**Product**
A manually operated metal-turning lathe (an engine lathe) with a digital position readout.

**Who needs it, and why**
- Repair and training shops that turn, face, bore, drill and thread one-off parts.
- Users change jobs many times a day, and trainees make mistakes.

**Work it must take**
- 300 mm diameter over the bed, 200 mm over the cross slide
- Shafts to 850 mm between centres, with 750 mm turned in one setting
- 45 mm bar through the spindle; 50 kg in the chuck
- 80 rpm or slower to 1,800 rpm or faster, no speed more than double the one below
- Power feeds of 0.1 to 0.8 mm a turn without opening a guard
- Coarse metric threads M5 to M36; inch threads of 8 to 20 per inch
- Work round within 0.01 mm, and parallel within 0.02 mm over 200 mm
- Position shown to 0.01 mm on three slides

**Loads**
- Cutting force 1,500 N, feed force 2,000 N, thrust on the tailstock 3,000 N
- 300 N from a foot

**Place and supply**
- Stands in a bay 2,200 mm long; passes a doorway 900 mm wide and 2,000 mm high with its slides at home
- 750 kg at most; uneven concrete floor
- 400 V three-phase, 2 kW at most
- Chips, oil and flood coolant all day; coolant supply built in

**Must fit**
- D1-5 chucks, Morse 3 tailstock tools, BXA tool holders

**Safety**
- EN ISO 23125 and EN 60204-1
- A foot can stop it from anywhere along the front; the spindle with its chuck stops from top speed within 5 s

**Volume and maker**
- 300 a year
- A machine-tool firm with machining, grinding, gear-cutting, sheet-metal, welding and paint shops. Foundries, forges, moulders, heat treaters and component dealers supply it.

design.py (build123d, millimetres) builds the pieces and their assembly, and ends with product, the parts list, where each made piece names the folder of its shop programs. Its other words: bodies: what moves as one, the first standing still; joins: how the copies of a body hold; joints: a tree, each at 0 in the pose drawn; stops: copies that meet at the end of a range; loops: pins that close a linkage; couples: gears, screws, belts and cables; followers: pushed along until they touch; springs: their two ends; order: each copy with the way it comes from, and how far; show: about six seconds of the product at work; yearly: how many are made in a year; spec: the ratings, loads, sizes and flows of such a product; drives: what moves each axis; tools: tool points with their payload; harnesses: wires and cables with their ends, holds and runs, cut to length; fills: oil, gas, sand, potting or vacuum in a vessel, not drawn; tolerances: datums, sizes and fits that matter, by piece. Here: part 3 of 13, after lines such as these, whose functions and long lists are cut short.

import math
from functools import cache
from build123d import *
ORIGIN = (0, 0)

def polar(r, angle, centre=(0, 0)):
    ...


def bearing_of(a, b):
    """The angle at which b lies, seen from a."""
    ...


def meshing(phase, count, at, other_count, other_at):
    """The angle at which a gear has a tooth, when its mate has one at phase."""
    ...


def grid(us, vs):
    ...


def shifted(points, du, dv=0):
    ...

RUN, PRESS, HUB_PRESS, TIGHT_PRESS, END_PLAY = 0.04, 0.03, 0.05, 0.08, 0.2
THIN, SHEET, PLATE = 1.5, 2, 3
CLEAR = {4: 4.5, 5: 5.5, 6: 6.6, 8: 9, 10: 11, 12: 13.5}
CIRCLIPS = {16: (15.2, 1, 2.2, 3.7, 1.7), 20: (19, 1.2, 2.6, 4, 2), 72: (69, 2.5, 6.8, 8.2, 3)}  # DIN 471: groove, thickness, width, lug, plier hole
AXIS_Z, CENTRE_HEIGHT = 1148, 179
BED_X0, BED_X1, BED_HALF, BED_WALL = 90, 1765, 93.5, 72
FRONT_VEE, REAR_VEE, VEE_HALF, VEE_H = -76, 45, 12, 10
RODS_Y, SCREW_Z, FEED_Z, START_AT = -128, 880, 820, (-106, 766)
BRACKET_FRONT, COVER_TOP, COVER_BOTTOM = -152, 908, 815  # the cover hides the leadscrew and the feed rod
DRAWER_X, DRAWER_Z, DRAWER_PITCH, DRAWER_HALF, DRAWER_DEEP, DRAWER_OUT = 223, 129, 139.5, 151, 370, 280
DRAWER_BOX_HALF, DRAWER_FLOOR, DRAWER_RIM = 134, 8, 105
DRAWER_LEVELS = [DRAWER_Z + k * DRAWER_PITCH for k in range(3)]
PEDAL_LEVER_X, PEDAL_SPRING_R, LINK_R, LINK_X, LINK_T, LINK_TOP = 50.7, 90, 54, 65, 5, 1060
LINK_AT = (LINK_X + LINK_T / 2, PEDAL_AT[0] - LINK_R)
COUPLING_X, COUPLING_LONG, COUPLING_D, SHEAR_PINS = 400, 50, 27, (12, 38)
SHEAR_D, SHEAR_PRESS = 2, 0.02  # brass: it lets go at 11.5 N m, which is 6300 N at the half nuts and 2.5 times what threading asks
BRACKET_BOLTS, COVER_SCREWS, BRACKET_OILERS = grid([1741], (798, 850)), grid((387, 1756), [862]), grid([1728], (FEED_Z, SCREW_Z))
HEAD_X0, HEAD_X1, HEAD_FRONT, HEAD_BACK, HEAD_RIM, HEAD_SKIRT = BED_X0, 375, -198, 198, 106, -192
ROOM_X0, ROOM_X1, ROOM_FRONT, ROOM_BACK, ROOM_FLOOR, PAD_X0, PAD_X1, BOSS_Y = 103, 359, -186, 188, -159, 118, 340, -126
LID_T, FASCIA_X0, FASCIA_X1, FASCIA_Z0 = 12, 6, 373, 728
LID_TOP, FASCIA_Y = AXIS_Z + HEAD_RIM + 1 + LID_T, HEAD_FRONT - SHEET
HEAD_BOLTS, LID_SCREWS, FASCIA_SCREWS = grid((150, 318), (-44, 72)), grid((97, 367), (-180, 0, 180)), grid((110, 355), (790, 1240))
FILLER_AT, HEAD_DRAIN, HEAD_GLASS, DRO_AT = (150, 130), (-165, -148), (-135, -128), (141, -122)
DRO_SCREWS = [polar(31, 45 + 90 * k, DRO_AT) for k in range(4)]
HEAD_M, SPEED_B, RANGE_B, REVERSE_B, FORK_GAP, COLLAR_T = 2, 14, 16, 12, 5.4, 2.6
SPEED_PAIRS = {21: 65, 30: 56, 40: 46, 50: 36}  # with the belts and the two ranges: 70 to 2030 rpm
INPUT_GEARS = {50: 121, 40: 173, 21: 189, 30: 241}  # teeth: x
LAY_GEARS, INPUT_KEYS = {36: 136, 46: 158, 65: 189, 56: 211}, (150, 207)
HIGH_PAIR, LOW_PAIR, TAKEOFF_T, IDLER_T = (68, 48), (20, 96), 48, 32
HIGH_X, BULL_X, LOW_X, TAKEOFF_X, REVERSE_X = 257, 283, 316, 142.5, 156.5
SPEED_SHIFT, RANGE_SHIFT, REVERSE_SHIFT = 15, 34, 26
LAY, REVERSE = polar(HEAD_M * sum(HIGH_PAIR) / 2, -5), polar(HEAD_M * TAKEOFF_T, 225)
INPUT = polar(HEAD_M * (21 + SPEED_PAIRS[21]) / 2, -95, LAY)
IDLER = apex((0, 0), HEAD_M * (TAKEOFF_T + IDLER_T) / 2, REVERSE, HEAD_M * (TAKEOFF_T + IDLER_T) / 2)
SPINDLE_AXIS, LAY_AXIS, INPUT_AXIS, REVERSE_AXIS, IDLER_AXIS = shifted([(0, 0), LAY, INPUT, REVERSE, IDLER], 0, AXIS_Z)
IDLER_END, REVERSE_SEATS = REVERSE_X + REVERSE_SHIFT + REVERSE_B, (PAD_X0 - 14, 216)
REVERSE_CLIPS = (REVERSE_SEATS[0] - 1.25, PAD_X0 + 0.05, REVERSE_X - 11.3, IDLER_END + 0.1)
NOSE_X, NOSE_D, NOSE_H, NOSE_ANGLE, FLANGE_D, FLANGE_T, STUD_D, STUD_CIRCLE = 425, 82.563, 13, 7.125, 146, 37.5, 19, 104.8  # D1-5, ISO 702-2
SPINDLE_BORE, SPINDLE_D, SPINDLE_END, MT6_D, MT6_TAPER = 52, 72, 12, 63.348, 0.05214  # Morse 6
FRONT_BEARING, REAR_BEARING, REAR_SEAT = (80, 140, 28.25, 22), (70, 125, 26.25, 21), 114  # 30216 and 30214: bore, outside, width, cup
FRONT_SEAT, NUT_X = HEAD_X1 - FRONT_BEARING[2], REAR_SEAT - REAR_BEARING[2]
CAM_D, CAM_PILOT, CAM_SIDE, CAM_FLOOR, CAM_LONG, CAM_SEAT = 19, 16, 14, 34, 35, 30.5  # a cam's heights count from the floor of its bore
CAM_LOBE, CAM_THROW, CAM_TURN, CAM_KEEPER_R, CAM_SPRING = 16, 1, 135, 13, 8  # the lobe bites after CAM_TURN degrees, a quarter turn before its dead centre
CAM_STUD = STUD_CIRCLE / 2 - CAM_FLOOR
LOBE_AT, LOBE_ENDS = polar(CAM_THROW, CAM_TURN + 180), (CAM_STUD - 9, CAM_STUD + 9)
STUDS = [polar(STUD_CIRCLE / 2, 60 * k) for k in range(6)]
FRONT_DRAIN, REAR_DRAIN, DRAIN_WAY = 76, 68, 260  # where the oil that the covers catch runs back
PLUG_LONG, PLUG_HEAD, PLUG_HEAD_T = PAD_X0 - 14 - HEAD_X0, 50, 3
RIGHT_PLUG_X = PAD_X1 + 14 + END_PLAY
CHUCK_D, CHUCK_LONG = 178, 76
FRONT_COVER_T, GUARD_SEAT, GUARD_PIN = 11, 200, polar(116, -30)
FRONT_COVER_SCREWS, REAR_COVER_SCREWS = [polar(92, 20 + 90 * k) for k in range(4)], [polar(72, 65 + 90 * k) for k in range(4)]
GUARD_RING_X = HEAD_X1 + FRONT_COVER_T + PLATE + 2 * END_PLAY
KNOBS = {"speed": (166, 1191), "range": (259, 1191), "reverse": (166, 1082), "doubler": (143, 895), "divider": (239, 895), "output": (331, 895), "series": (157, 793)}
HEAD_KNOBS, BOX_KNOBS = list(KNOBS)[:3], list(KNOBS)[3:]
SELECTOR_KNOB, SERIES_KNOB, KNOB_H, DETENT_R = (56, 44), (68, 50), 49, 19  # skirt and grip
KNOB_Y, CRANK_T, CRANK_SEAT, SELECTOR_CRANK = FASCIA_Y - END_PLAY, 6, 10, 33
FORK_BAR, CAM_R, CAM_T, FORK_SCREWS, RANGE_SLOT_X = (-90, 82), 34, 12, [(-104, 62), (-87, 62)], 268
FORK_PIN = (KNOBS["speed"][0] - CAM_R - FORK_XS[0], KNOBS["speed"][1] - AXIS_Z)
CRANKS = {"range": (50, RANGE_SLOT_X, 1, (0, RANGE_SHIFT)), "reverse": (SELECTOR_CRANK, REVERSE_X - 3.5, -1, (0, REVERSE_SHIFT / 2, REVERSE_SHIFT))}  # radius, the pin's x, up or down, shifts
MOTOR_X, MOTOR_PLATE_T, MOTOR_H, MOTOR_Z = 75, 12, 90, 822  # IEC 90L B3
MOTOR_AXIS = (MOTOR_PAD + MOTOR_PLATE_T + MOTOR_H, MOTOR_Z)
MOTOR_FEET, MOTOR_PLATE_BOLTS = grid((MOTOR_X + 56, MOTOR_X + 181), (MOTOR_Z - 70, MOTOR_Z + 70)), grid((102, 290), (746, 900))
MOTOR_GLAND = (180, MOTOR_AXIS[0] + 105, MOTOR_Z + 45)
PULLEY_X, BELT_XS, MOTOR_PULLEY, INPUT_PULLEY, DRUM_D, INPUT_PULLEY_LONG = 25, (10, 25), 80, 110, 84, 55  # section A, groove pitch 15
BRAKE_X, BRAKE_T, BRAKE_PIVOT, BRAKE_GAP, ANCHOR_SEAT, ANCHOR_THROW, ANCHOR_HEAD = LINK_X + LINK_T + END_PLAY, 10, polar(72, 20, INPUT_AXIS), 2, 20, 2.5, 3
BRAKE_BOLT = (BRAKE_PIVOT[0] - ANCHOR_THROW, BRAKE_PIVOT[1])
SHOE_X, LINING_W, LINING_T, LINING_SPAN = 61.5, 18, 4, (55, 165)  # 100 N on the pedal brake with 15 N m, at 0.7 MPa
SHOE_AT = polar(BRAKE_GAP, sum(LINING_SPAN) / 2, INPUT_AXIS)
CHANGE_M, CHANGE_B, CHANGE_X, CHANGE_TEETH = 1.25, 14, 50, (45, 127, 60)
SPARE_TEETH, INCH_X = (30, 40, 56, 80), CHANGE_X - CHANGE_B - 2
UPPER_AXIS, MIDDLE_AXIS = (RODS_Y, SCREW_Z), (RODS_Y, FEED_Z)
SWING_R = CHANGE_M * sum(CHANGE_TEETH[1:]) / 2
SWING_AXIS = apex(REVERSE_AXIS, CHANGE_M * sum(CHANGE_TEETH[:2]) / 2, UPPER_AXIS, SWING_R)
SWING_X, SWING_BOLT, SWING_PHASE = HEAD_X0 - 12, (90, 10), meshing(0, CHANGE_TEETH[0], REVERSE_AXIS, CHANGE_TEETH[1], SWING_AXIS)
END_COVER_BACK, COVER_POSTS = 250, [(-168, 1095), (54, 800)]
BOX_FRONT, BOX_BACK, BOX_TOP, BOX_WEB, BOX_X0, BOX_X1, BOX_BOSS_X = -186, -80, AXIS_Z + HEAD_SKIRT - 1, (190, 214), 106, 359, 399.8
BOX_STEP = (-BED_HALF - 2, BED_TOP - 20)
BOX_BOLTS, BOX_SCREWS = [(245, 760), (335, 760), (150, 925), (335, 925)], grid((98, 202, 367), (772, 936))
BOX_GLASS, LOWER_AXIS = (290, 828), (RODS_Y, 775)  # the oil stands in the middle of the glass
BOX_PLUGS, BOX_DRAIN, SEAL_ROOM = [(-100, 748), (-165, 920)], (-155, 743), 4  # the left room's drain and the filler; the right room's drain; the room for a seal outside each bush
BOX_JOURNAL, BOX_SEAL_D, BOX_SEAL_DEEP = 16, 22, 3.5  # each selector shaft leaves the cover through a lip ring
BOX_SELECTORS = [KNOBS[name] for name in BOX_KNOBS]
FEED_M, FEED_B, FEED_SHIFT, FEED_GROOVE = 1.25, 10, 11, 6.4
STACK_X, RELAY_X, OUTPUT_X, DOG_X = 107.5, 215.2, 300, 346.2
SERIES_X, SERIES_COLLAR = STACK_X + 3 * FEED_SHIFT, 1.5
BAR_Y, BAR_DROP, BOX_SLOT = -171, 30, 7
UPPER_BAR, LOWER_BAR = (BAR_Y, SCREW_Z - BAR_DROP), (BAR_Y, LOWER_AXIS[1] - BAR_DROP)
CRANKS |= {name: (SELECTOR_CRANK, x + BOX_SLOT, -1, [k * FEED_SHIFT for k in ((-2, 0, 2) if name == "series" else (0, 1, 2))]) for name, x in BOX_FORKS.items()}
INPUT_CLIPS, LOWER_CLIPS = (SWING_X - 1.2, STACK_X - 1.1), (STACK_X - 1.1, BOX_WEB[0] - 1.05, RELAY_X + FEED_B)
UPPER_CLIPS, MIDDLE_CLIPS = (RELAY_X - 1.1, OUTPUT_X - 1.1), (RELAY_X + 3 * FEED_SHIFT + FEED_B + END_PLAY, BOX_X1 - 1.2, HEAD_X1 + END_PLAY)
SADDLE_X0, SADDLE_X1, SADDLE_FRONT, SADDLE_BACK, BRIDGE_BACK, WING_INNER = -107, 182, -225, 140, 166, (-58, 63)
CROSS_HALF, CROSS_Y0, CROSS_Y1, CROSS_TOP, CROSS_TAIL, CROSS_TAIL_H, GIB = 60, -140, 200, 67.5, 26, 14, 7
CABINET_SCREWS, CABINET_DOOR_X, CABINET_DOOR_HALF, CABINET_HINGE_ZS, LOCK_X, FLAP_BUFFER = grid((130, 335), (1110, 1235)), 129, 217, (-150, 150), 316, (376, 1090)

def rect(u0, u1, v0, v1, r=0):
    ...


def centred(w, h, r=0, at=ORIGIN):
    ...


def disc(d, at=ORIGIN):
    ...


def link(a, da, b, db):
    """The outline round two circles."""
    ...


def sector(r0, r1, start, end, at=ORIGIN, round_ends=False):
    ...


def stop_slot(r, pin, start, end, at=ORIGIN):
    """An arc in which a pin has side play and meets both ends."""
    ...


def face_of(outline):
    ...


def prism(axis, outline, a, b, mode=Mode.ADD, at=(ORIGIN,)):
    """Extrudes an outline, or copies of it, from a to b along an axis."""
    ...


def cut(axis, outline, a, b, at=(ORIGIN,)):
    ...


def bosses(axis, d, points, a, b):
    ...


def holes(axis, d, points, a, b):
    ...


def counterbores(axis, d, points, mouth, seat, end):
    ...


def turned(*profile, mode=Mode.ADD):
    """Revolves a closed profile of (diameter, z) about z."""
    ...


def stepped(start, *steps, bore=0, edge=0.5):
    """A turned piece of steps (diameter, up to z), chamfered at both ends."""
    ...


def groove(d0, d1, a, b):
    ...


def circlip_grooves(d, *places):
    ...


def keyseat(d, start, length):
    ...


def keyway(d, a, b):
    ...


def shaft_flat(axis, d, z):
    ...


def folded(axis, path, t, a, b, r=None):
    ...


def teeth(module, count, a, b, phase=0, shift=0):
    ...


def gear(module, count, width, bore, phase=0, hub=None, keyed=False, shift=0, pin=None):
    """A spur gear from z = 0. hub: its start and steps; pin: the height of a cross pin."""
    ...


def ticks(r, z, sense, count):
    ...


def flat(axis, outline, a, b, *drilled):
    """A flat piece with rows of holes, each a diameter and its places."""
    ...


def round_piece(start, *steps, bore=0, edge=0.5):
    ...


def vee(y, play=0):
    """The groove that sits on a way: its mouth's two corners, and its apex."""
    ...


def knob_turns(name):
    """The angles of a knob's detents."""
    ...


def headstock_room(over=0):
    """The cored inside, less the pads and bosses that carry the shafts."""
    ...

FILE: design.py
def make_headstock():
    with BuildPart() as piece:
        prism("Z", rect(HEAD_X0, HEAD_X1, HEAD_FRONT, HEAD_BACK, 3), HEAD_SKIRT, HEAD_RIM)
        cut("X", rect(-BED_HALF - 2, HEAD_BACK, HEAD_SKIRT, -CENTRE_HEIGHT), HEAD_X0, HEAD_X1)
        for y, play in ((FRONT_VEE, 1), (REAR_VEE, 0)):
            cut("X", shifted(vee(y, play), 0, -CENTRE_HEIGHT), HEAD_X0, HEAD_X1)
        add(headstock_room(), mode=Mode.SUBTRACT)
        for (_, d, _, _), face, seat, pad in ((FRONT_BEARING, HEAD_X1, FRONT_SEAT, PAD_X1), (REAR_BEARING, HEAD_X0, REAR_SEAT, PAD_X0)):
            holes("X", d, [ORIGIN], face, seat)
            holes("X", d - 10, [ORIGIN], seat, pad)
        holes("X", 47, [LAY, INPUT], HEAD_X0, HEAD_X1)
        holes("X", 47, [REVERSE], HEAD_X0, REVERSE_SEATS[1] + 20)
        holes("X", PLUG_HEAD + 1, [LAY, INPUT, REVERSE], HEAD_X0, HEAD_X0 + PLUG_HEAD_T)
        holes("X", PLUG_HEAD + 1, [LAY, INPUT], RIGHT_PLUG_X + PLUG_LONG - PLUG_HEAD_T, HEAD_X1)
        holes("X", 7, [polar(FRONT_DRAIN, DRAIN_WAY)], PAD_X1, HEAD_X1)
        holes("X", 7, [polar(REAR_DRAIN, DRAIN_WAY)], HEAD_X0, PAD_X0)
        holes("X", 20, [IDLER], HEAD_X0, PAD_X0)
        holes("X", 10, [FORK_BAR], HEAD_X0, HEAD_X1)
        holes("Y", 12, shifted([KNOBS[name] for name in HEAD_KNOBS], 0, -AXIS_Z), HEAD_FRONT, BOSS_Y)
        holes("X", 6, FRONT_COVER_SCREWS, HEAD_X1 - 26, HEAD_X1)
        holes("X", 6, REAR_COVER_SCREWS, HEAD_X0, HEAD_X0 + 16)
        holes("X", 10, shifted([BRAKE_BOLT], 0, -AXIS_Z), HEAD_X0, HEAD_X0 + 19)
        holes("X", 10, shifted(COVER_POSTS[:1], 0, -AXIS_Z), HEAD_X0, HEAD_X0 + 19)
        holes("X", 12, [HEAD_DRAIN], HEAD_X0, ROOM_X0 + 1)
        holes("X", 16, [HEAD_GLASS], ROOM_X1 - 1, HEAD_X1)
        holes("Y", 4, shifted(FASCIA_SCREWS[1::2], 0, -AXIS_Z), HEAD_FRONT, HEAD_FRONT + 9)
        holes("Z", 6, LID_SCREWS, HEAD_RIM - 14, HEAD_RIM)
        holes("Z", 26, HEAD_BOLTS, ROOM_FLOOR - 2, ROOM_FLOOR + 1)
        holes("Z", CLEAR[10], HEAD_BOLTS, -CENTRE_HEIGHT, ROOM_FLOOR)
        holes("Y", 8, shifted(CABINET_SCREWS, 0, -AXIS_Z), HEAD_BACK - 16, HEAD_BACK)
        holes("X", 4, shifted(limit_screws("chuck guard"), 0, -AXIS_Z), HEAD_X1 - 10, HEAD_X1)
    return piece.part


def make_lid_gasket():
    with BuildPart() as piece:
        prism("Z", rect(HEAD_X0, HEAD_X1, HEAD_FRONT, HEAD_BACK, 3), 0, 1)
        cut("Z", rect(ROOM_X0 + 1, ROOM_X1, ROOM_FRONT, ROOM_BACK, 8), 0, 1)
        holes("Z", CLEAR[6], LID_SCREWS, 0, 1)
    return piece.part


def make_headstock_lid():
    with BuildPart() as piece:
        prism("Z", rect(HEAD_X0, HEAD_X1, HEAD_FRONT, HEAD_BACK, 3), 0, LID_T)
        counterbores("Z", 6, LID_SCREWS, LID_T, LID_T - 6.5, 0)
        holes("Z", 6, DRO_SCREWS, 0, LID_T)
        holes("Z", 12, [FILLER_AT], 0, LID_T)
    return piece.part


def make_tool_mat():
    x0, x1, y0, y1 = HEAD_X0 + 16, HEAD_X1 - 15, HEAD_FRONT + 8, HEAD_BACK - 8
    return flat("Z", [(DRO_AT[0] + 45, y0, 5), (x1, y0, 5), (x1, y1, 5), (x0, y1, 5), (x0, DRO_AT[1] + 45, 5), (DRO_AT[0] + 45, DRO_AT[1] + 45, 30)], 0, 4, (26, [FILLER_AT]))


def make_fascia():
    """The knobs' ball plungers drop into its holes, and their stop pins run in its arcs."""
    with BuildPart() as piece:
        prism("Y", rect(FASCIA_X0, FASCIA_X1, FASCIA_Z0, LID_TOP, 3), FASCIA_Y, HEAD_FRONT)
        detents = [polar(DETENT_R, 90 + turn, at) for name, at in KNOBS.items() for turn in knob_turns(name)]
        for d, points in ((13, KNOBS.values()), (3, detents), (CLEAR[4], FASCIA_SCREWS), (17, [BOX_GLASS])):
            holes("Y", d, points, FASCIA_Y, HEAD_FRONT)
        for name in CRANKS:
            cut("Y", stop_slot(DETENT_R, 4, knob_turns(name)[0] - 90, knob_turns(name)[-1] - 90, KNOBS[name]), FASCIA_Y, HEAD_FRONT)
    return piece.part


def nose_cam_places():
    return [Rot(0, 0, 60 * k) * Plane((CAM_FLOOR, CAM_SIDE, -20), (0, 0, -1), (1, 0, 0)).location for k in range(6)]


def make_spindle():
    """Each seat has a lead-in. The two grooves in its collar throw the oil off, and are the front cover's labyrinth."""
    z = lambda x: x - NOSE_X
    tip = NOSE_D - 2 * NOSE_H * math.tan(math.radians(NOSE_ANGLE))
    with BuildPart() as cam_bore:
        stepped(0, (CAM_PILOT, LOBE_ENDS[0] - 1), (CAM_D, 50), edge=0)
        bosses("Z", 10, [(0, CAM_KEEPER_R)], CAM_SEAT, 50)
        bosses("Z", 5, [(0, CAM_KEEPER_R)], CAM_SEAT - 11, CAM_SEAT)
    with BuildPart() as piece:
        stepped(z(SPINDLE_END), (66, z(NUT_X - 15)), (REAR_BEARING[0], z(REAR_SEAT + 2)), (SPINDLE_D - RUN, z(FRONT_SEAT - 2)), (FRONT_BEARING[0], z(HEAD_X1)), (96, -FLANGE_T), (FLANGE_D, 0),
                bore=SPINDLE_BORE)
        for d, x in ((SPINDLE_D - RUN, REAR_SEAT + 2), (FRONT_BEARING[0], FRONT_SEAT - 2)):
            turned((d - 1.5, z(x)), (d, z(x)), (d, z(x + 2)), mode=Mode.SUBTRACT)
        for x in (HEAD_X1 + 2, HEAD_X1 + 7):
            groove(91, 97, z(x), z(x + 3))
        turned((SPINDLE_BORE, 0), (NOSE_D, 0), (tip, NOSE_H), (SPINDLE_BORE, NOSE_H))
        turned((0, NOSE_H), (MT6_D, NOSE_H), (SPINDLE_BORE - 1, NOSE_H - (MT6_D - SPINDLE_BORE + 1) / MT6_TAPER), mode=Mode.SUBTRACT)
        circlip_grooves(SPINDLE_D, *[z(place.position.X) for place in SETS["spindle circlips"][1]])
        keyseat(SPINDLE_D, z(HIGH_X + 1), 70)
        keyseat(SPINDLE_D, z(TAKEOFF_X + 2), 22)
        holes("Z", STUD_D + 0.8, STUDS, -31, 0)
        for place in nose_cam_places():
            add(place * cam_bore.part, mode=Mode.SUBTRACT)
    return piece.part


def make_nose_cam():
    """Turned clockwise, its eccentric lobe draws the stud in at a slope of 5 degrees, which locks itself. Its keeper's head runs in the arc at its end;
    open, with the hollow at the stud, the spring clicks the notch onto that head."""
    with BuildPart() as piece:
        stepped(1, (CAM_PILOT - RUN, LOBE_ENDS[0]), (12, LOBE_ENDS[1]), (CAM_D - RUN, CAM_LONG))
        bosses("Z", CAM_LOBE, [LOBE_AT], *LOBE_ENDS)
        holes("X", STUD_D + 0.8, [(CAM_SIDE, CAM_STUD)], -CAM_D, CAM_D)
        cut("Z", centred(8, 8, 1.6), CAM_LONG - 8, CAM_LONG)
        cut("Z", sector(CAM_KEEPER_R - 5, CAM_KEEPER_R + 5, -90, 90, round_ends=True), CAM_SEAT, CAM_LONG)
        holes("Z", 10, [(0, -CAM_KEEPER_R)], CAM_SEAT - 0.5, CAM_SEAT)
        holes("Z", 9, [ORIGIN], 1, CAM_SPRING)
    return piece.part


def make_cam_spring():
    return round_piece(0, (8, CAM_SPRING), bore=6.4, edge=0)


def make_chuck_body():
    with BuildPart() as piece:
        stepped(0, (FLANGE_D + 10, 14), (CHUCK_D, CHUCK_LONG), bore=SPINDLE_BORE, edge=2)
        turned((0, 0), (NOSE_D, 0), (NOSE_D - 30 * math.tan(math.radians(NOSE_ANGLE)), 15), (0, 15), mode=Mode.SUBTRACT)
        bosses("Z", STUD_D, STUDS, -30, 0)
        with Locations(*[place * Pos(0, CAM_THROW) for place in nose_cam_places()]):
            Cylinder(CAM_LOBE / 2 + CAM_THROW * math.sqrt(2), 50, align=(Align.CENTER, Align.CENTER, Align.MIN), mode=Mode.SUBTRACT)
        with Locations(*[Rot(0, 0, 30 + 120 * k) * Pos(60, 0, CHUCK_LONG) for k in range(3)]):
            Box(80, 22, 36, mode=Mode.SUBTRACT)
        with Locations(*[Rot(0, 0, 90 + 120 * k) * Pos(CHUCK_D / 2, 0, 40) for k in range(3)]):
            Box(28, 11, 11, mode=Mode.SUBTRACT)
            Cylinder(11, 5, rotation=(0, 90, 0), mode=Mode.SUBTRACT)
        holes("Z", 14, [polar(68, 90 + 120 * k) for k in range(3)], CHUCK_LONG - 4, CHUCK_LONG)
    return piece.part


def make_chuck_jaw():
    top = CHUCK_LONG
    with BuildPart() as piece:
        prism("Y", [(12, top - 18), (82, top - 18), (82, top + 12), (60, top + 12), (60, top + 23), (38, top + 23), (38, top + 34), (12, top + 34)], -11, 11)
        prism("Z", [(12, -2), (19, -11), (90, -11), (90, 11), (19, 11), (12, 2)], 0, top + 40, Mode.INTERSECT)
    return piece.part


def oil_gutter(r):
    """From a cover's chamber down to the hole in the headstock's wall."""
    return [polar(r - 18, DRAIN_WAY), polar(r, DRAIN_WAY)]


def cut_gutter(r, a, b):
    inner, outer = oil_gutter(r)
    cut("Z", link(inner, 8, outer, 8), a, b)


def make_front_cover():
    """Holds the front bearing's cup, catches the oil that the spindle throws off, and is the chuck guard's journal."""
    top, recess, cup = GUARD_RING_X - HEAD_X1, NOSE_X - FLANGE_T - HEAD_X1 - 1, FRONT_BEARING[3] - FRONT_BEARING[2]
    with BuildPart() as piece:
        turned((128, cup), (FRONT_BEARING[1] - 0.1, cup), (FRONT_BEARING[1] - 0.1, 0), (246, 0), (246, FRONT_COVER_T), (GUARD_SEAT, FRONT_COVER_T), (GUARD_SEAT, top),
               (FLANGE_D + 3, top), (FLANGE_D + 3, recess), (96.6, recess), (96.6, 6), (128, 6))
        cut_gutter(FRONT_DRAIN, cup, 5)
        holes("Z", CLEAR[6], FRONT_COVER_SCREWS, 0, top)
        holes("Z", 6, [GUARD_PIN], 0, top)
    return piece.part


def make_guard_ring():
    return flat("Z", disc(GUARD_SEAT + 20), 0, 4, (FLANGE_D + 10, [ORIGIN]), (CLEAR[6], FRONT_COVER_SCREWS))


def make_rear_cover():
    with BuildPart() as piece:
        turned((92.6, -8), (162, -8), (162, 0), (REAR_BEARING[1] - 0.1, 0), (REAR_BEARING[1] - 0.1, 2.5), (112, 2.5), (112, -4), (92.6, -4))
        cut_gutter(REAR_DRAIN, -3, 2.5)
        holes("Z", CLEAR[6], REAR_COVER_SCREWS, -8, 0)
    return piece.part


def roller_cup(bore, d, width, cup):
    with BuildPart() as piece:
        turned((d - 22, 0), (d, 0), (d, cup), (d - 10, cup))
    return piece.part


def roller_cone(bore, d, width, cup):
    with BuildPart() as piece:
        turned((bore, 2.25), (d - 30, 2.25), (d - 30, 0), (d - 22.1, 0), (d - 10.1, cup - 0.1), (bore + 22, cup - 0.1), (bore + 22, width), (bore, width))
    return piece.part


def make_spindle_nut():
    with BuildPart() as piece:
        stepped(0, (92, 12), bore=REAR_BEARING[0])
        holes("Z", 5, [polar(41, 90 * k) for k in range(4)], 6, 12)
    return piece.part


def make_input_shaft():
    with BuildPart() as piece:
        stepped(PULLEY_X + 0.5, (20, INPUT_GEARS[30] + SPEED_B), (25, PAD_X1), (20, PAD_X1 + 14))
        keyseat(20, PULLEY_X + 5, 45)
        for x in INPUT_KEYS:
            keyseat(20, x, 45)
        circlip_grooves(20, PULLEY_X + INPUT_PULLEY_LONG)
        holes("Z", 8, [ORIGIN], PULLEY_X, PULLEY_X + 24)
    return piece.part


def input_gear(count):
    """The hub spaces it from the next gear."""
    length = min([x for x in INPUT_GEARS.values() if x > INPUT_GEARS[count]] or [INPUT_GEARS[count] + SPEED_B]) - INPUT_GEARS[count]
    return gear(HEAD_M, count, SPEED_B, 20, hub=(0, (32, length)), keyed=True)


def make_input_gear_21():
    return input_gear(21)


def make_input_gear_30():
    return input_gear(30)


def make_input_gear_40():
    return input_gear(40)


def make_input_gear_50():
    """Its short hub stands on the bearing's inner ring."""
    return gear(HEAD_M, 50, SPEED_B, 20, hub=(PAD_X0 - INPUT_GEARS[50], (27, 0), (32, INPUT_GEARS[40] - INPUT_GEARS[50])), keyed=True)


def make_layshaft():
    end = LOW_X + RANGE_B + 2
    with BuildPart() as piece:
        stepped(PAD_X0 - 14, (20, PAD_X0), (25 - RUN, HIGH_X), (25 + PRESS, HIGH_X + RANGE_B), (28, PAD_X1), (20, PAD_X1 + 14))
        teeth(HEAD_M, LOW_PAIR[0], LOW_X, end, meshing(0, LOW_PAIR[1], ORIGIN, LOW_PAIR[0], LAY))
        keyseat(25, PAD_X0 + 10, 140)
    return piece.part


def lay_gear(mate, carrier):
    """Each sliding pair is a ring gear pressed on the hub of its carrier."""
    phase = meshing(0, mate, INPUT, SPEED_PAIRS[mate], LAY)
    if carrier:
        return gear(HEAD_M, SPEED_PAIRS[mate], SPEED_B, 25, phase, (-SPEED_B - COLLAR_T - FORK_GAP, (40 + HUB_PRESS, -COLLAR_T - FORK_GAP), (62, -FORK_GAP), (44, 0)), True)
    return gear(HEAD_M, SPEED_PAIRS[mate], SPEED_B, 40, phase)


def make_lay_gear_36():
    return lay_gear(50, False)


def make_lay_gear_46():
    return lay_gear(40, True)


def make_lay_gear_65():
    return lay_gear(21, False)


def make_lay_gear_56():
    return lay_gear(30, True)


def make_lay_gear_68():
    return gear(HEAD_M, HIGH_PAIR[0], RANGE_B, 25, meshing(0, HIGH_PAIR[1], ORIGIN, HIGH_PAIR[0], LAY), keyed=True)


def make_spindle_gear_48():
    """The large gear is shrunk on its hub, good for 800 N m."""
    return gear(HEAD_M, HIGH_PAIR[1], RANGE_B, SPINDLE_D, hub=(0, (90, BULL_X - HIGH_X), (88 + TIGHT_PRESS, BULL_X - HIGH_X + RANGE_B)), keyed=True)


def make_spindle_gear_96():
    return gear(HEAD_M, LOW_PAIR[1], RANGE_B, 88)


def make_takeoff_gear():
    return gear(HEAD_M, TAKEOFF_T, 2 * REVERSE_B + 2, SPINDLE_D, keyed=True)


def make_reverse_shaft():
    """For inch threads the first change gear, with its key, changes places with the spacer."""
    with BuildPart() as piece:
        stepped(INCH_X + 0.5, (16, CHANGE_X + CHANGE_B), (20, REVERSE_SEATS[0] + 18), (20 - RUN, REVERSE_SEATS[1]), (20, REVERSE_SEATS[1] + 14))
        for x in (INCH_X, CHANGE_X):
            keyseat(16, x + 2.5, 10)
        keyseat(20, REVERSE_X - 8.5, 45)
        circlip_grooves(20, *REVERSE_CLIPS)
        holes("Z", 6, [ORIGIN], INCH_X, INCH_X + 19)
    return piece.part


def reverse_phase():
    return meshing(0, TAKEOFF_T, ORIGIN, TAKEOFF_T, REVERSE)


def make_reverse_gear():
    return gear(HEAD_M, TAKEOFF_T, REVERSE_B, 20, reverse_phase(), (-10, (76, -6.7), (50, -0.3), (76, 0)), True)


def make_reverse_idler():
    far = IDLER_END - REVERSE_B - TAKEOFF_X
    with BuildPart() as piece:
        teeth(HEAD_M, IDLER_T, 0, REVERSE_B, meshing(0, TAKEOFF_T, ORIGIN, IDLER_T, IDLER))
        teeth(HEAD_M, IDLER_T, far, far + REVERSE_B, meshing(reverse_phase(), TAKEOFF_T, REVERSE, IDLER_T, IDLER))
        bosses("Z", 36, [ORIGIN], REVERSE_B, far)
        holes("Z", 22, [ORIGIN], 0, far + REVERSE_B)
        holes("X", 4, [(0, (far + REVERSE_B) / 2)], 0, 20)  # lets the splash in between its two bushes
    return piece.part


def make_idler_stud():
    with BuildPart() as piece:
        stepped(HEAD_X0, (20 + PRESS, PAD_X0), (19.8, TAKEOFF_X - END_PLAY), (16 - RUN, IDLER_END + 4))
        circlip_grooves(16, IDLER_END + END_PLAY)
    return piece.part


def bore_plug():
    """Pressed into a bearing's bore up to its head, which leaves the shaft its end play."""
    stepped(0, (47 + TIGHT_PRESS, PLUG_LONG - PLUG_HEAD_T), (PLUG_HEAD, PLUG_LONG))


def make_bearing_plug_47():
    """Its blind thread takes a puller."""
    with BuildPart() as piece:
        bore_plug()
        holes("Z", 35, [ORIGIN], 0, 1)
        holes("Z", 6, [ORIGIN], PLUG_LONG - 8, PLUG_LONG)
    return piece.part


def make_seal_carrier_47():
    with BuildPart() as piece:
        bore_plug()
        holes("Z", 30, [ORIGIN], 0, PLUG_LONG)
        holes("Z", 35, [ORIGIN], PLUG_LONG - 7, PLUG_LONG)
    return piece.part


def knob_flutes(grip):
    return [polar(grip / 2 + 1, 15 + 30 * k) for k in range(12)]


def knob(skirt, grip):
    with BuildPart() as piece:
        turned((0, 0), (skirt, 0), (skirt, 20), (grip, 25), (grip, KNOB_H - 1), (grip - 2, KNOB_H), (0, KNOB_H))
        holes("Z", 5, knob_flutes(grip), 26, KNOB_H)
        holes("Z", 12, [ORIGIN], 0, 28)
        holes("Z", 6, [(0, DETENT_R)], 0, 18)
        holes("Z", 4, [(0, -DETENT_R)], 0, 9)
        holes("X", 6, [(0, 12)], 0, skirt)
        ticks(skirt / 2, 0, 1, 4)
    return piece.part


def make_selector_knob():
    return knob(*SELECTOR_KNOB)


def make_series_knob():
    return knob(*SERIES_KNOB)


def make_knob_cap():
    return flat("Z", disc(SELECTOR_KNOB[1] - 5), KNOB_H, KNOB_H + 1)


def selector_shaft(inside, *journal):
    """From the wall's inner face: the crank is pressed on behind it, in a jig that sets it to the flat."""
    with BuildPart() as piece:
        stepped(-END_PLAY - CRANK_T, (CRANK_SEAT + HUB_PRESS, -END_PLAY), *journal, (12 - RUN, inside - KNOB_Y + 24))
        shaft_flat("X", 12, inside - KNOB_Y + 12)
    return piece.part


def make_head_selector_shaft():
    return selector_shaft(BOSS_Y)


def crank(r):
    return flat("Z", link(ORIGIN, 24, (r, 0), 14), -END_PLAY - CRANK_T, -END_PLAY, (CRANK_SEAT, [ORIGIN]), (6, [(r, 0)]))


def make_range_crank():
    return crank(CRANKS["range"][0])


def make_selector_crank():
    return crank(SELECTOR_CRANK)


def make_speed_cam():
    """One closed track moves both forks, whose pins stand half a turn apart; one is in neutral before the other leaves it."""
    lifts = [(0, -1), (45, 0), (90, 1), (135, 0), (225, 0), (315, 0), (360, -1)]
    point = lambda angle, lift: polar(CAM_R + SPEED_SHIFT * lift, -angle)
    back = -END_PLAY - CAM_T
    with BuildPart() as piece:
        stepped(back, (2 * (CAM_R + SPEED_SHIFT + 8), -END_PLAY), bore=CRANK_SEAT)
        with BuildSketch(Plane.XY.offset(back)):
            for (a, u), (b, v) in zip(lifts, lifts[1:]):
                SlotArc(Edge.make_three_point_arc(point(a, u), point((a + b) / 2, (u + v) / 2), point(b, v)), 6.3)
        extrude(amount=6, mode=Mode.SUBTRACT)
    return piece.part


def make_fork_slider():
    end = END_PLAY - FORK_GAP / 2
    with BuildPart() as piece:
        prism("X", rect(-113, -79, 34, 94, 3), -30, end)
        holes("X", 10, [FORK_BAR], -30, end)
        holes("X", 5, FORK_SCREWS, end - 19, end)
        holes("Y", 6, [FORK_PIN], -113, -97)
    return piece.part


def make_fork_blade():
    """It reaches over the spindle to the layshaft."""
    y, z = LAY
    outline = [(-112, 53, 4), (-60, 53, 10), (-40, 62, 20), (30, 62, 30), (y - 34, z + 30, 20), (y - 34, z - 10, 3), (y - 23, z - 10), (y - 23, z + 23, 23), (y + 23, z + 23, 23), (y + 23, z - 10),
               (y + 34, z - 10, 3), (y + 34, z + 40, 30), (60, 94, 40), (-112, 94, 4)]
    return flat("X", outline, END_PLAY - FORK_GAP / 2, FORK_GAP / 2 - END_PLAY, (11, [FORK_BAR]), (CLEAR[5], FORK_SCREWS))


def make_range_fork():
    """Its cheeks straddle the large spindle gear's rim; the crank's pin runs in the slot in front."""
    with BuildPart() as piece:
        prism("Z", [(RANGE_SLOT_X - 10, -119), (BULL_X + 22, -119), (BULL_X + 22, -54), (RANGE_SLOT_X - 10, -54)], 60, 98)
        cut("Z", rect(BULL_X - END_PLAY, BULL_X + RANGE_B + END_PLAY, -80, -50), 60, 98)
        cut("Z", rect(RANGE_SLOT_X - 3.05, RANGE_SLOT_X + 3.05, -120, -105), 60, 98)
        holes("X", 10, [FORK_BAR], RANGE_SLOT_X - 10, BULL_X + 22)
    return piece.part


def make_fork_bar():
    return round_piece(HEAD_X0, (10 - RUN, HEAD_X1))


# ---- Motor, brake and change gears

def make_motor_plate():
    """Its slots tension the belts."""
    with BuildPart() as piece:
        prism("Y", rect(BED_X0 + 1, 306, MOTOR_Z - 96, MOTOR_Z + 102, 8), 0, MOTOR_PLATE_T)
        cut("Y", centred(CLEAR[10], 27, CLEAR[10] / 2), 0, MOTOR_PLATE_T, MOTOR_PLATE_BOLTS)
        holes("Y", 8, MOTOR_FEET, 0, MOTOR_PLATE_T)
    return piece.part


def make_motor_housing():
    box = MOTOR_GLAND[0] - MOTOR_X
    with BuildPart() as piece:
        stepped(0, (70, 18), (150, 215), (172, 280), edge=4)
        with Locations(*[Rot(0, 0, angle) * Pos(80, 0, 125) for side in (-1, 1) for angle in range(45 * side, 120 * side, 15 * side)]):
            Box(14, 3, 170)
        prism("Z", rect(-MOTOR_H, 11 - MOTOR_H, -85, 85), 42, 196)
        prism("Z", rect(-MOTOR_H, -50, -45, 45), 42, 196)
        prism("X", centred(90, 90, 8, (0, box)), 55, 122)
        holes("X", 10, [(z - MOTOR_Z, x - MOTOR_X) for x, z in MOTOR_FEET], -MOTOR_H, 11 - MOTOR_H)
        holes("Y", 16, [(MOTOR_GLAND[1] - MOTOR_AXIS[0], box)], 20, 45)
        holes("Z", 25.1, [ORIGIN], 0, 200)
    return piece.part


def make_motor_shaft():
    with BuildPart() as piece:
        stepped(-50, (24, -0.5), (25, 199.8))
        prism("X", rect(-4, 4, -45, -5, 4), 8, 15)
        holes("Z", 8, [ORIGIN], -50, -28)
    return piece.part


def belt_section(d, deep):
    """A belt or groove of section A on the pitch diameter d, as (diameter, z)."""
    half = 6.5 - deep * math.tan(math.radians(18))
    return [(d + 6.6, -6.5), (d + 6.6, 6.5), (d + 6.6 - 2 * deep, half), (d + 6.6 - 2 * deep, -half)]


def pulley(d, bore, hub, length):
    with BuildPart() as piece:
        stepped(0, (d + 6.6, sum(BELT_XS)), (hub, length), bore=bore)
        for z in BELT_XS:
            turned(*shifted(belt_section(d, 12), 0, z), mode=Mode.SUBTRACT)
        keyway(bore, 0, length)
    return piece.part


def make_motor_pulley():
    return pulley(MOTOR_PULLEY, 24, 48, MOTOR_X - PULLEY_X - 0.5)

def make_input_pulley():
    """Its hub is the brake's drum."""
    return pulley(INPUT_PULLEY, 20, DRUM_D, INPUT_PULLEY_LONG)


def make_v_belt():
    span = math.dist(INPUT_AXIS, MOTOR_AXIS)
    spread = math.degrees(math.acos((INPUT_PULLEY - MOTOR_PULLEY) / 2 / span))
    section = lambda d, x, angle: Pos(x, 0) * Rot(0, 0, angle) * Plane.XZ.location * face_of([(u / 2, v) for u, v in belt_section(d, 8)])
    with BuildPart() as piece:
        revolve(section(INPUT_PULLEY, 0, spread), Axis.Z, 360 - 2 * spread)
        for side in (-1, 1):
            extrude(section(INPUT_PULLEY, 0, side * spread), span * math.sin(math.radians(spread)), (*polar(1, side * (spread - 90)), 0))
        revolve(section(MOTOR_PULLEY, span, -spread), Axis((span, 0, 0), (0, 0, 1)), 2 * spread)
    return piece.part


def make_brake_lever():
    inner, eye = DRUM_D / 2 + LINING_T, (LINK_AT[1], LINK_TOP)
    with BuildPart() as piece:
        with BuildSketch(Plane.YZ.offset(BRAKE_X)) as outline:
            add(sector(inner, inner + 24, 20, 174, SHOE_AT, True))
            with Locations(BRAKE_PIVOT):
                Circle(ANCHOR_SEAT / 2 + 8)
            add(link(eye, 16, polar(inner + 12, 174, SHOE_AT), 22))
            fillet([v for v in outline.vertices() if inner + 1 < math.dist((v.X, v.Y), SHOE_AT) < inner + 25], 6)
        extrude(amount=BRAKE_T, dir=(1, 0, 0))
        prism("X", sector(inner, inner + 12, *LINING_SPAN, SHOE_AT, True), SHOE_X, BRAKE_X)
        holes("X", ANCHOR_SEAT, [BRAKE_PIVOT], BRAKE_X, HEAD_X0)
        holes("X", 6, [eye], BRAKE_X, BRAKE_X + BRAKE_T)
    return piece.part


def make_brake_anchor():
    """The lever's pivot. Its bolt stands off centre, so that turning it by its flats takes up the lining's wear."""
    clip, collar = BRAKE_X - END_PLAY, BRAKE_X + BRAKE_T + END_PLAY
    with BuildPart() as piece:
        stepped(clip - ANCHOR_HEAD, (ANCHOR_SEAT - RUN, collar), (30, HEAD_X0))
        circlip_grooves(ANCHOR_SEAT, clip - CIRCLIPS[ANCHOR_SEAT][1])
        cut("Z", centred(30, 6), collar, HEAD_X0, [(0, -15), (0, 15)])
        holes("Z", 10.5, [(-ANCHOR_THROW, 0)], clip - ANCHOR_HEAD, HEAD_X0)
    return piece.part


def make_brake_lining():
    return flat("Z", sector(DRUM_D / 2, DRUM_D / 2 + LINING_T, *LINING_SPAN), 0, LINING_W)


def make_change_gear_45():
    return gear(CHANGE_M, CHANGE_TEETH[0], CHANGE_B, 16, keyed=True)


def make_change_gear_30():
    return gear(CHANGE_M, SPARE_TEETH[0], CHANGE_B, 16, keyed=True)


def make_change_gear_40():
    return gear(CHANGE_M, SPARE_TEETH[1], CHANGE_B, 16, keyed=True)


def make_change_gear_56():
    return gear(CHANGE_M, SPARE_TEETH[2], CHANGE_B, 16, keyed=True)


def make_change_gear_80():
    return gear(CHANGE_M, SPARE_TEETH[3], CHANGE_B, 16, keyed=True)


def in_drawer(k):
    return Pos(*grid((DRAWER_X - 60, DRAWER_X + 60), (-130, -10))[k], DRAWER_LEVELS[-1] + DRAWER_FLOOR + THIN)


def make_change_gear_127():
    return gear(CHANGE_M, CHANGE_TEETH[1], CHANGE_B, 22, SWING_PHASE, (-CHANGE_B - 2, (36 + HUB_PRESS, -2), (44, 0)))


def make_change_gear_120():
    """With the 127 it turns metric pitches into inch ones."""
    return gear(CHANGE_M, 120, CHANGE_B, 36)


def make_change_gear_60():
    return gear(CHANGE_M, CHANGE_TEETH[2], CHANGE_B, 16, meshing(SWING_PHASE, CHANGE_TEETH[1], SWING_AXIS, CHANGE_TEETH[2], UPPER_AXIS), keyed=True)


def make_swing_frame():
    """Drawn with its arm along x. The stud's nut slides in the recess at its back."""
    r, angle = SWING_BOLT[0], SWING_BOLT[1] - bearing_of(UPPER_AXIS, SWING_AXIS)
    with BuildPart() as piece:
        prism("Z", [(-28, 28, 26), (SWING_R + 32, 20, 16), (SWING_R + 32, -20, 16), (r + 16, -24, 10), (*polar(r + 22, angle), 40), (*polar(r + 20, angle - 24), 14), (-28, -30, 26)], 0, 12)
        holes("Z", 36.1, [ORIGIN], 0, 12)
        cut("Z", centred(40, 12.4, 6.2, (SWING_R, 0)), 0, 12)
        cut("Z", centred(50, 18.4, 5, (SWING_R, 0)), 6, 12)
        cut("Z", sector(r - 6, r + 6, angle - 10, angle + 10, round_ends=True), 0, 12)
    return piece.part


def make_swing_stud():
    head = INCH_X - END_PLAY
    with BuildPart() as piece:
        stepped(head - 6, (16 - RUN, CHANGE_X + CHANGE_B + END_PLAY), (28, SWING_X), (9.5, SWING_X + 3), (12, HEAD_X0 - 0.5))
        circlip_grooves(16, head - 1)
        holes("X", 6, [(0, SWING_X - 7)], -14, 14)
        holes("Z", 6, [ORIGIN], head - 6, CHANGE_X + 2)  # the oil's way to the bushes
        holes("X", 3, [(0, CHANGE_X - 1)], 0, 10)
    return piece.part


def end_cover_path():
    return [(END_COVER_BACK, FASCIA_Z0), (END_COVER_BACK, 960), (HEAD_BACK, 1130), (HEAD_BACK, LID_TOP, 12), (HEAD_FRONT + 0.5, LID_TOP), (HEAD_FRONT + 0.5, FASCIA_Z0)]


def make_end_cover_band():
    with BuildPart() as piece:
        folded("X", end_cover_path(), THIN, FASCIA_X0 + THIN, HEAD_X0 - 0.5)
    return piece.part


def make_end_cover_plate():
    """Its foot is folded in as the cover's floor."""
    with BuildPart() as piece:
        add(flat("X", [(*point, 3) for point in end_cover_path()], FASCIA_X0, FASCIA_X0 + THIN, (SPINDLE_BORE + 4, [SPINDLE_AXIS]), (CLEAR[8], COVER_POSTS)))
        cut("X", rect(HEAD_FRONT, END_COVER_BACK, FASCIA_Z0, FASCIA_Z0 + 2 * THIN), FASCIA_X0, FASCIA_X0 + THIN)
        folded("Y", [(FASCIA_X0, FASCIA_Z0 + 10), (FASCIA_X0, FASCIA_Z0), (HEAD_X0 - 0.5, FASCIA_Z0)], THIN, HEAD_FRONT + 0.5 + THIN, END_COVER_BACK - THIN)
        cut("Z", rect(LINK_X - 3, HEAD_X0 + 5, LINK_AT[1] - 10, LINK_AT[1] + 10, 3), FASCIA_Z0, FASCIA_Z0 + THIN)
    return piece.part


def make_cover_post():
    with BuildPart() as piece:
        stepped(FASCIA_X0 + THIN, (16, HEAD_X0), (7.8, HEAD_X0 + 2.5), (10, HEAD_X0 + 14))
        holes("Z", 8, [ORIGIN], FASCIA_X0, FASCIA_X0 + 18)
    return piece.part


# ---- Feed box

@cache
def feed_box_rooms(over=0):
    with BuildPart() as rooms:
        for x0, x1 in ((BOX_X0, BOX_WEB[0]), (BOX_WEB[1], BOX_X1)):
            prism("Y", rect(x0, x1, FASCIA_Z0 + 7, BOX_STEP[1] - 8, 3), BOX_FRONT - over, BOX_BACK)
    return rooms.part


def make_feed_box():
    (y, z), back = BOX_STEP, -BED_WALL
    with BuildPart() as piece:
        prism("X", [(BOX_FRONT, FASCIA_Z0), (back, FASCIA_Z0), (back, z), (y, z), (y, BOX_TOP), (BOX_FRONT, BOX_TOP)], HEAD_X0, HEAD_X1)
        bosses("X", 36, [UPPER_AXIS], SWING_X, HEAD_X0)
        prism("X", rect(BRACKET_FRONT, back, SCREW_Z - 36, SCREW_Z + 16, 8), HEAD_X1, BOX_BOSS_X)
        add(feed_box_rooms(), mode=Mode.SUBTRACT)
        holes("X", 22, [UPPER_AXIS, MIDDLE_AXIS], SWING_X, BOX_BOSS_X)
        holes("X", 22, [LOWER_AXIS], HEAD_X0, BOX_WEB[1])
        holes("X", 10, [UPPER_BAR, LOWER_BAR], HEAD_X0, HEAD_X1)
        holes("X", 9, BOX_PLUGS[:1], *BOX_WEB)  # the oil's way between the two rooms
        holes("X", 12, [START_AT], HEAD_X1 - 11, HEAD_X1)
        holes("X", 12, BOX_PLUGS, HEAD_X0, BOX_X0)
        holes("X", 12, [BOX_DRAIN], BOX_X1 - 3, HEAD_X1)
        holes("Y", CLEAR[8], BOX_BOLTS, BOX_BACK, back)
        holes("Y", 6, BOX_SCREWS, BOX_FRONT, BOX_FRONT + 15)
        holes("Y", 5, COVER_SCREWS[:1], BRACKET_FRONT, BRACKET_FRONT + 11)
    return piece.part


def make_feed_box_cover():
    with BuildPart() as piece:
        prism("Y", rect(HEAD_X0, HEAD_X1, FASCIA_Z0, BOX_TOP), HEAD_FRONT, BOX_FRONT)
        counterbores("Y", 6, BOX_SCREWS, HEAD_FRONT, HEAD_FRONT + 6.5, BOX_FRONT)
        for d, points in ((BOX_JOURNAL, BOX_SELECTORS), (4, FASCIA_SCREWS[::2]), (16, [BOX_GLASS])):
            holes("Y", d, points, HEAD_FRONT, BOX_FRONT)
        holes("Y", BOX_SEAL_D, BOX_SELECTORS, HEAD_FRONT, HEAD_FRONT + BOX_SEAL_DEEP)
    return piece.part


def make_box_selector_shaft():
    """The chamfer on its journal leads the lip ring on."""
    end = BOX_FRONT - HEAD_FRONT - 0.5
    with BuildPart() as piece:
        add(selector_shaft(BOX_FRONT, (BOX_JOURNAL - RUN, end)))
        chamfer(piece.edges().filter_by(GeomType.CIRCLE).filter_by_position(Axis.Z, end, end).sort_by(SortBy.RADIUS)[-1], 0.8)
    return piece.part


def make_box_fork():
    """It slides on a bar; its tongue lies in the gear's groove, and the crank's pin in the slot in front."""
    half, tip = FEED_GROOVE / 2 - END_PLAY, RODS_Y - BAR_Y - 16
    with BuildPart() as piece:
        prism("Y", rect(-half, 14, -8, BAR_DROP + 8), -8.5, 8)
        prism("X", [(8, BAR_DROP - 12), (8, BAR_DROP - 8, 3), (tip, BAR_DROP - 8), (tip, BAR_DROP + 8), (0, BAR_DROP + 8)], -half, half)
        cut("Y", rect(BOX_SLOT - 3.05, BOX_SLOT + 3.05, 8, BAR_DROP + 12, 3.05), -8.5, -3.5)
        holes("X", 10, [ORIGIN], -half, 14)
    return piece.part


def make_box_input_shaft():
    with BuildPart() as piece:
        stepped(CHANGE_X + 0.5, (16 - RUN, sum(BOX_WEB) / 2 - END_PLAY))
        keyseat(16, CHANGE_X + 2.5, 10)
        keyseat(16, STACK_X + 2, 40)
        circlip_grooves(16, CHANGE_X + CHANGE_B, *INPUT_CLIPS)
        holes("Z", 6, [ORIGIN], CHANGE_X, CHANGE_X + 19)
    return piece.part


def make_box_lower_shaft():
    with BuildPart() as piece:
        stepped(HEAD_X0 + 0.5, (16 - RUN, RELAY_X + 14))
        keyseat(16, SERIES_X - 12.5, 40)
        keyseat(16, RELAY_X - 1, 10)
        circlip_grooves(16, *LOWER_CLIPS)
    return piece.part


def make_box_upper_shaft():
    with BuildPart() as piece:
        stepped(sum(BOX_WEB) / 2, (16 - RUN, DOG_X - END_PLAY), (10 - RUN, DOG_X + 16))
        keyseat(16, RELAY_X + 2, 40)
        keyseat(16, OUTPUT_X + 2, 40)
        circlip_grooves(16, *UPPER_CLIPS)
    return piece.part


def make_box_screw_shaft():
    """The output gear's dogs enter the slot in its head."""
    with BuildPart() as piece:
        stepped(DOG_X, (32, BOX_X1 - END_PLAY), (16 - RUN, COUPLING_X + COUPLING_LONG / 2 - 1))
        holes("Z", 10, [ORIGIN], DOG_X, DOG_X + 18)
        cut("Z", centred(10.4, 40), DOG_X, DOG_X + 6)
        holes("Y", SHEAR_D, [(0, COUPLING_X + SHEAR_PINS[0])], -9, 9)
    return piece.part


def make_box_feed_shaft():
    with BuildPart() as piece:
        stepped(HEAD_X0 + 0.5, (16 - RUN, COUPLING_X + COUPLING_LONG / 2 - 1))
        circlip_grooves(16, *MIDDLE_CLIPS)
        holes("X", 4, [(0, OUTPUT_X - 8)], -9, 9)
        holes("Y", SHEAR_D, [(0, COUPLING_X + SHEAR_PINS[0])], -9, 9)
    return piece.part


def feed_gear(count, bore, axis, hub=None, keyed=False, pin=None):
    """The gears of the middle shaft have a tooth straight up and down, and their mates a gap."""
    return gear(FEED_M, count, FEED_B, bore, 90 if axis == MIDDLE_AXIS else 90 + 180 / count, hub, keyed, pin=pin)


def fork_collar(*more):
    return (0, (31, FEED_B + FEED_GROOVE), (50, FEED_B + FEED_GROOVE + COLLAR_T), *more)


def make_doubler_gear_48():
    return feed_gear(48, 16, UPPER_AXIS, (0, (31, FEED_SHIFT), (26 + PRESS, FEED_SHIFT + FEED_B + 9)), True)


def make_doubler_gear_64():
    return feed_gear(64, 26, UPPER_AXIS, fork_collar())


def make_divider_gear_72():
    return feed_gear(72, 26, UPPER_AXIS, fork_collar())


def make_stack_gear_32():
    """Its sleeve carries the stack's other two gears."""
    far = FEED_B + FEED_GROOVE + 2 * FEED_SHIFT
    return feed_gear(32, 18, MIDDLE_AXIS, (BOX_X0 + END_PLAY - SERIES_X, (24 + PRESS, STACK_X + FEED_B - SERIES_X), (26, far), (24 + PRESS, BOX_WEB[0] - END_PLAY - SERIES_X)))


def make_stack_gear_48():
    return feed_gear(48, 24, MIDDLE_AXIS)


def make_stack_gear_40():
    return feed_gear(40, 24, MIDDLE_AXIS)


def make_relay_gear_24():
    return feed_gear(24, 18, MIDDLE_AXIS, (-3 * FEED_SHIFT - 1, (24 + PRESS, FEED_B - 3 * FEED_SHIFT), (26, 0)))


def make_series_gear_24():
    return feed_gear(24, 16, LOWER_AXIS, (0, (26 + PRESS, FEED_SHIFT + 2 * FEED_B + FEED_GROOVE)), True)


def make_series_gear_40():
    return feed_gear(40, 26, LOWER_AXIS, (FEED_B - FEED_SHIFT, (31, FEED_B + FEED_GROOVE), (36.5, FEED_B + FEED_GROOVE + SERIES_COLLAR)))


def make_series_gear_32():
    return gear(FEED_M, 32, FEED_B - SERIES_COLLAR, 26, 90 + 180 / 32)


def make_lower_gear_24():
    return feed_gear(24, 16, LOWER_AXIS, (-1, (24, 0)), True)


def make_output_gear():
    """To the left it drives the feed rod; to the right its dogs drive the leadscrew, so that only one of them can turn."""
    dogs = DOG_X - END_PLAY - 2 * FEED_SHIFT - OUTPUT_X
    with BuildPart() as piece:
        add(feed_gear(48, 16, UPPER_AXIS, fork_collar((31, dogs + 6)), True))
        cut("Z", centred(20, 40), dogs, dogs + 6, [(-15, 0), (15, 0)])
    return piece.part


def make_feed_rod_gear():
    return feed_gear(48, 16, MIDDLE_AXIS, (-14, (28, 0)), pin=-8)


# ---- Carriage

def dovetail(a, b, z, h):
    """A 60 degree dovetail whose root reaches from a to b."""
    flare = h * math.tan(math.radians(30))
    return [(a, z), (b, z), (b + flare, z + h), (a - flare, z + h)]


def gib_section(root, z, h):
    (u0, z0), (u1, z1) = [(root + v * math.tan(math.radians(30)), z + v) for v in (0.2, h)]
    return [(u0, z0), (u0 + GIB, z0), (u1 + GIB, z1), (u1, z1)]


def gib_seat(root, h):
    return root + GIB + h / 4 - 1.5


def saddle_plan(stock=0):
    x0, x1, half, (front, rear) = SADDLE_X0 - stock, SADDLE_X1 + stock, CROSS_HALF + stock, WING_INNER
    side = lambda x, bridge: [(x, SADDLE_FRONT - stock), (x, front + stock), (bridge, front + stock, 8), (bridge, rear - stock, 8), (x, rear - stock), (x, SADDLE_BACK + stock),
                              (bridge, SADDLE_BACK + stock, 8), (bridge, BRIDGE_BACK + stock)]
    return side(x1, half) + side(x0, -half)[::-1]
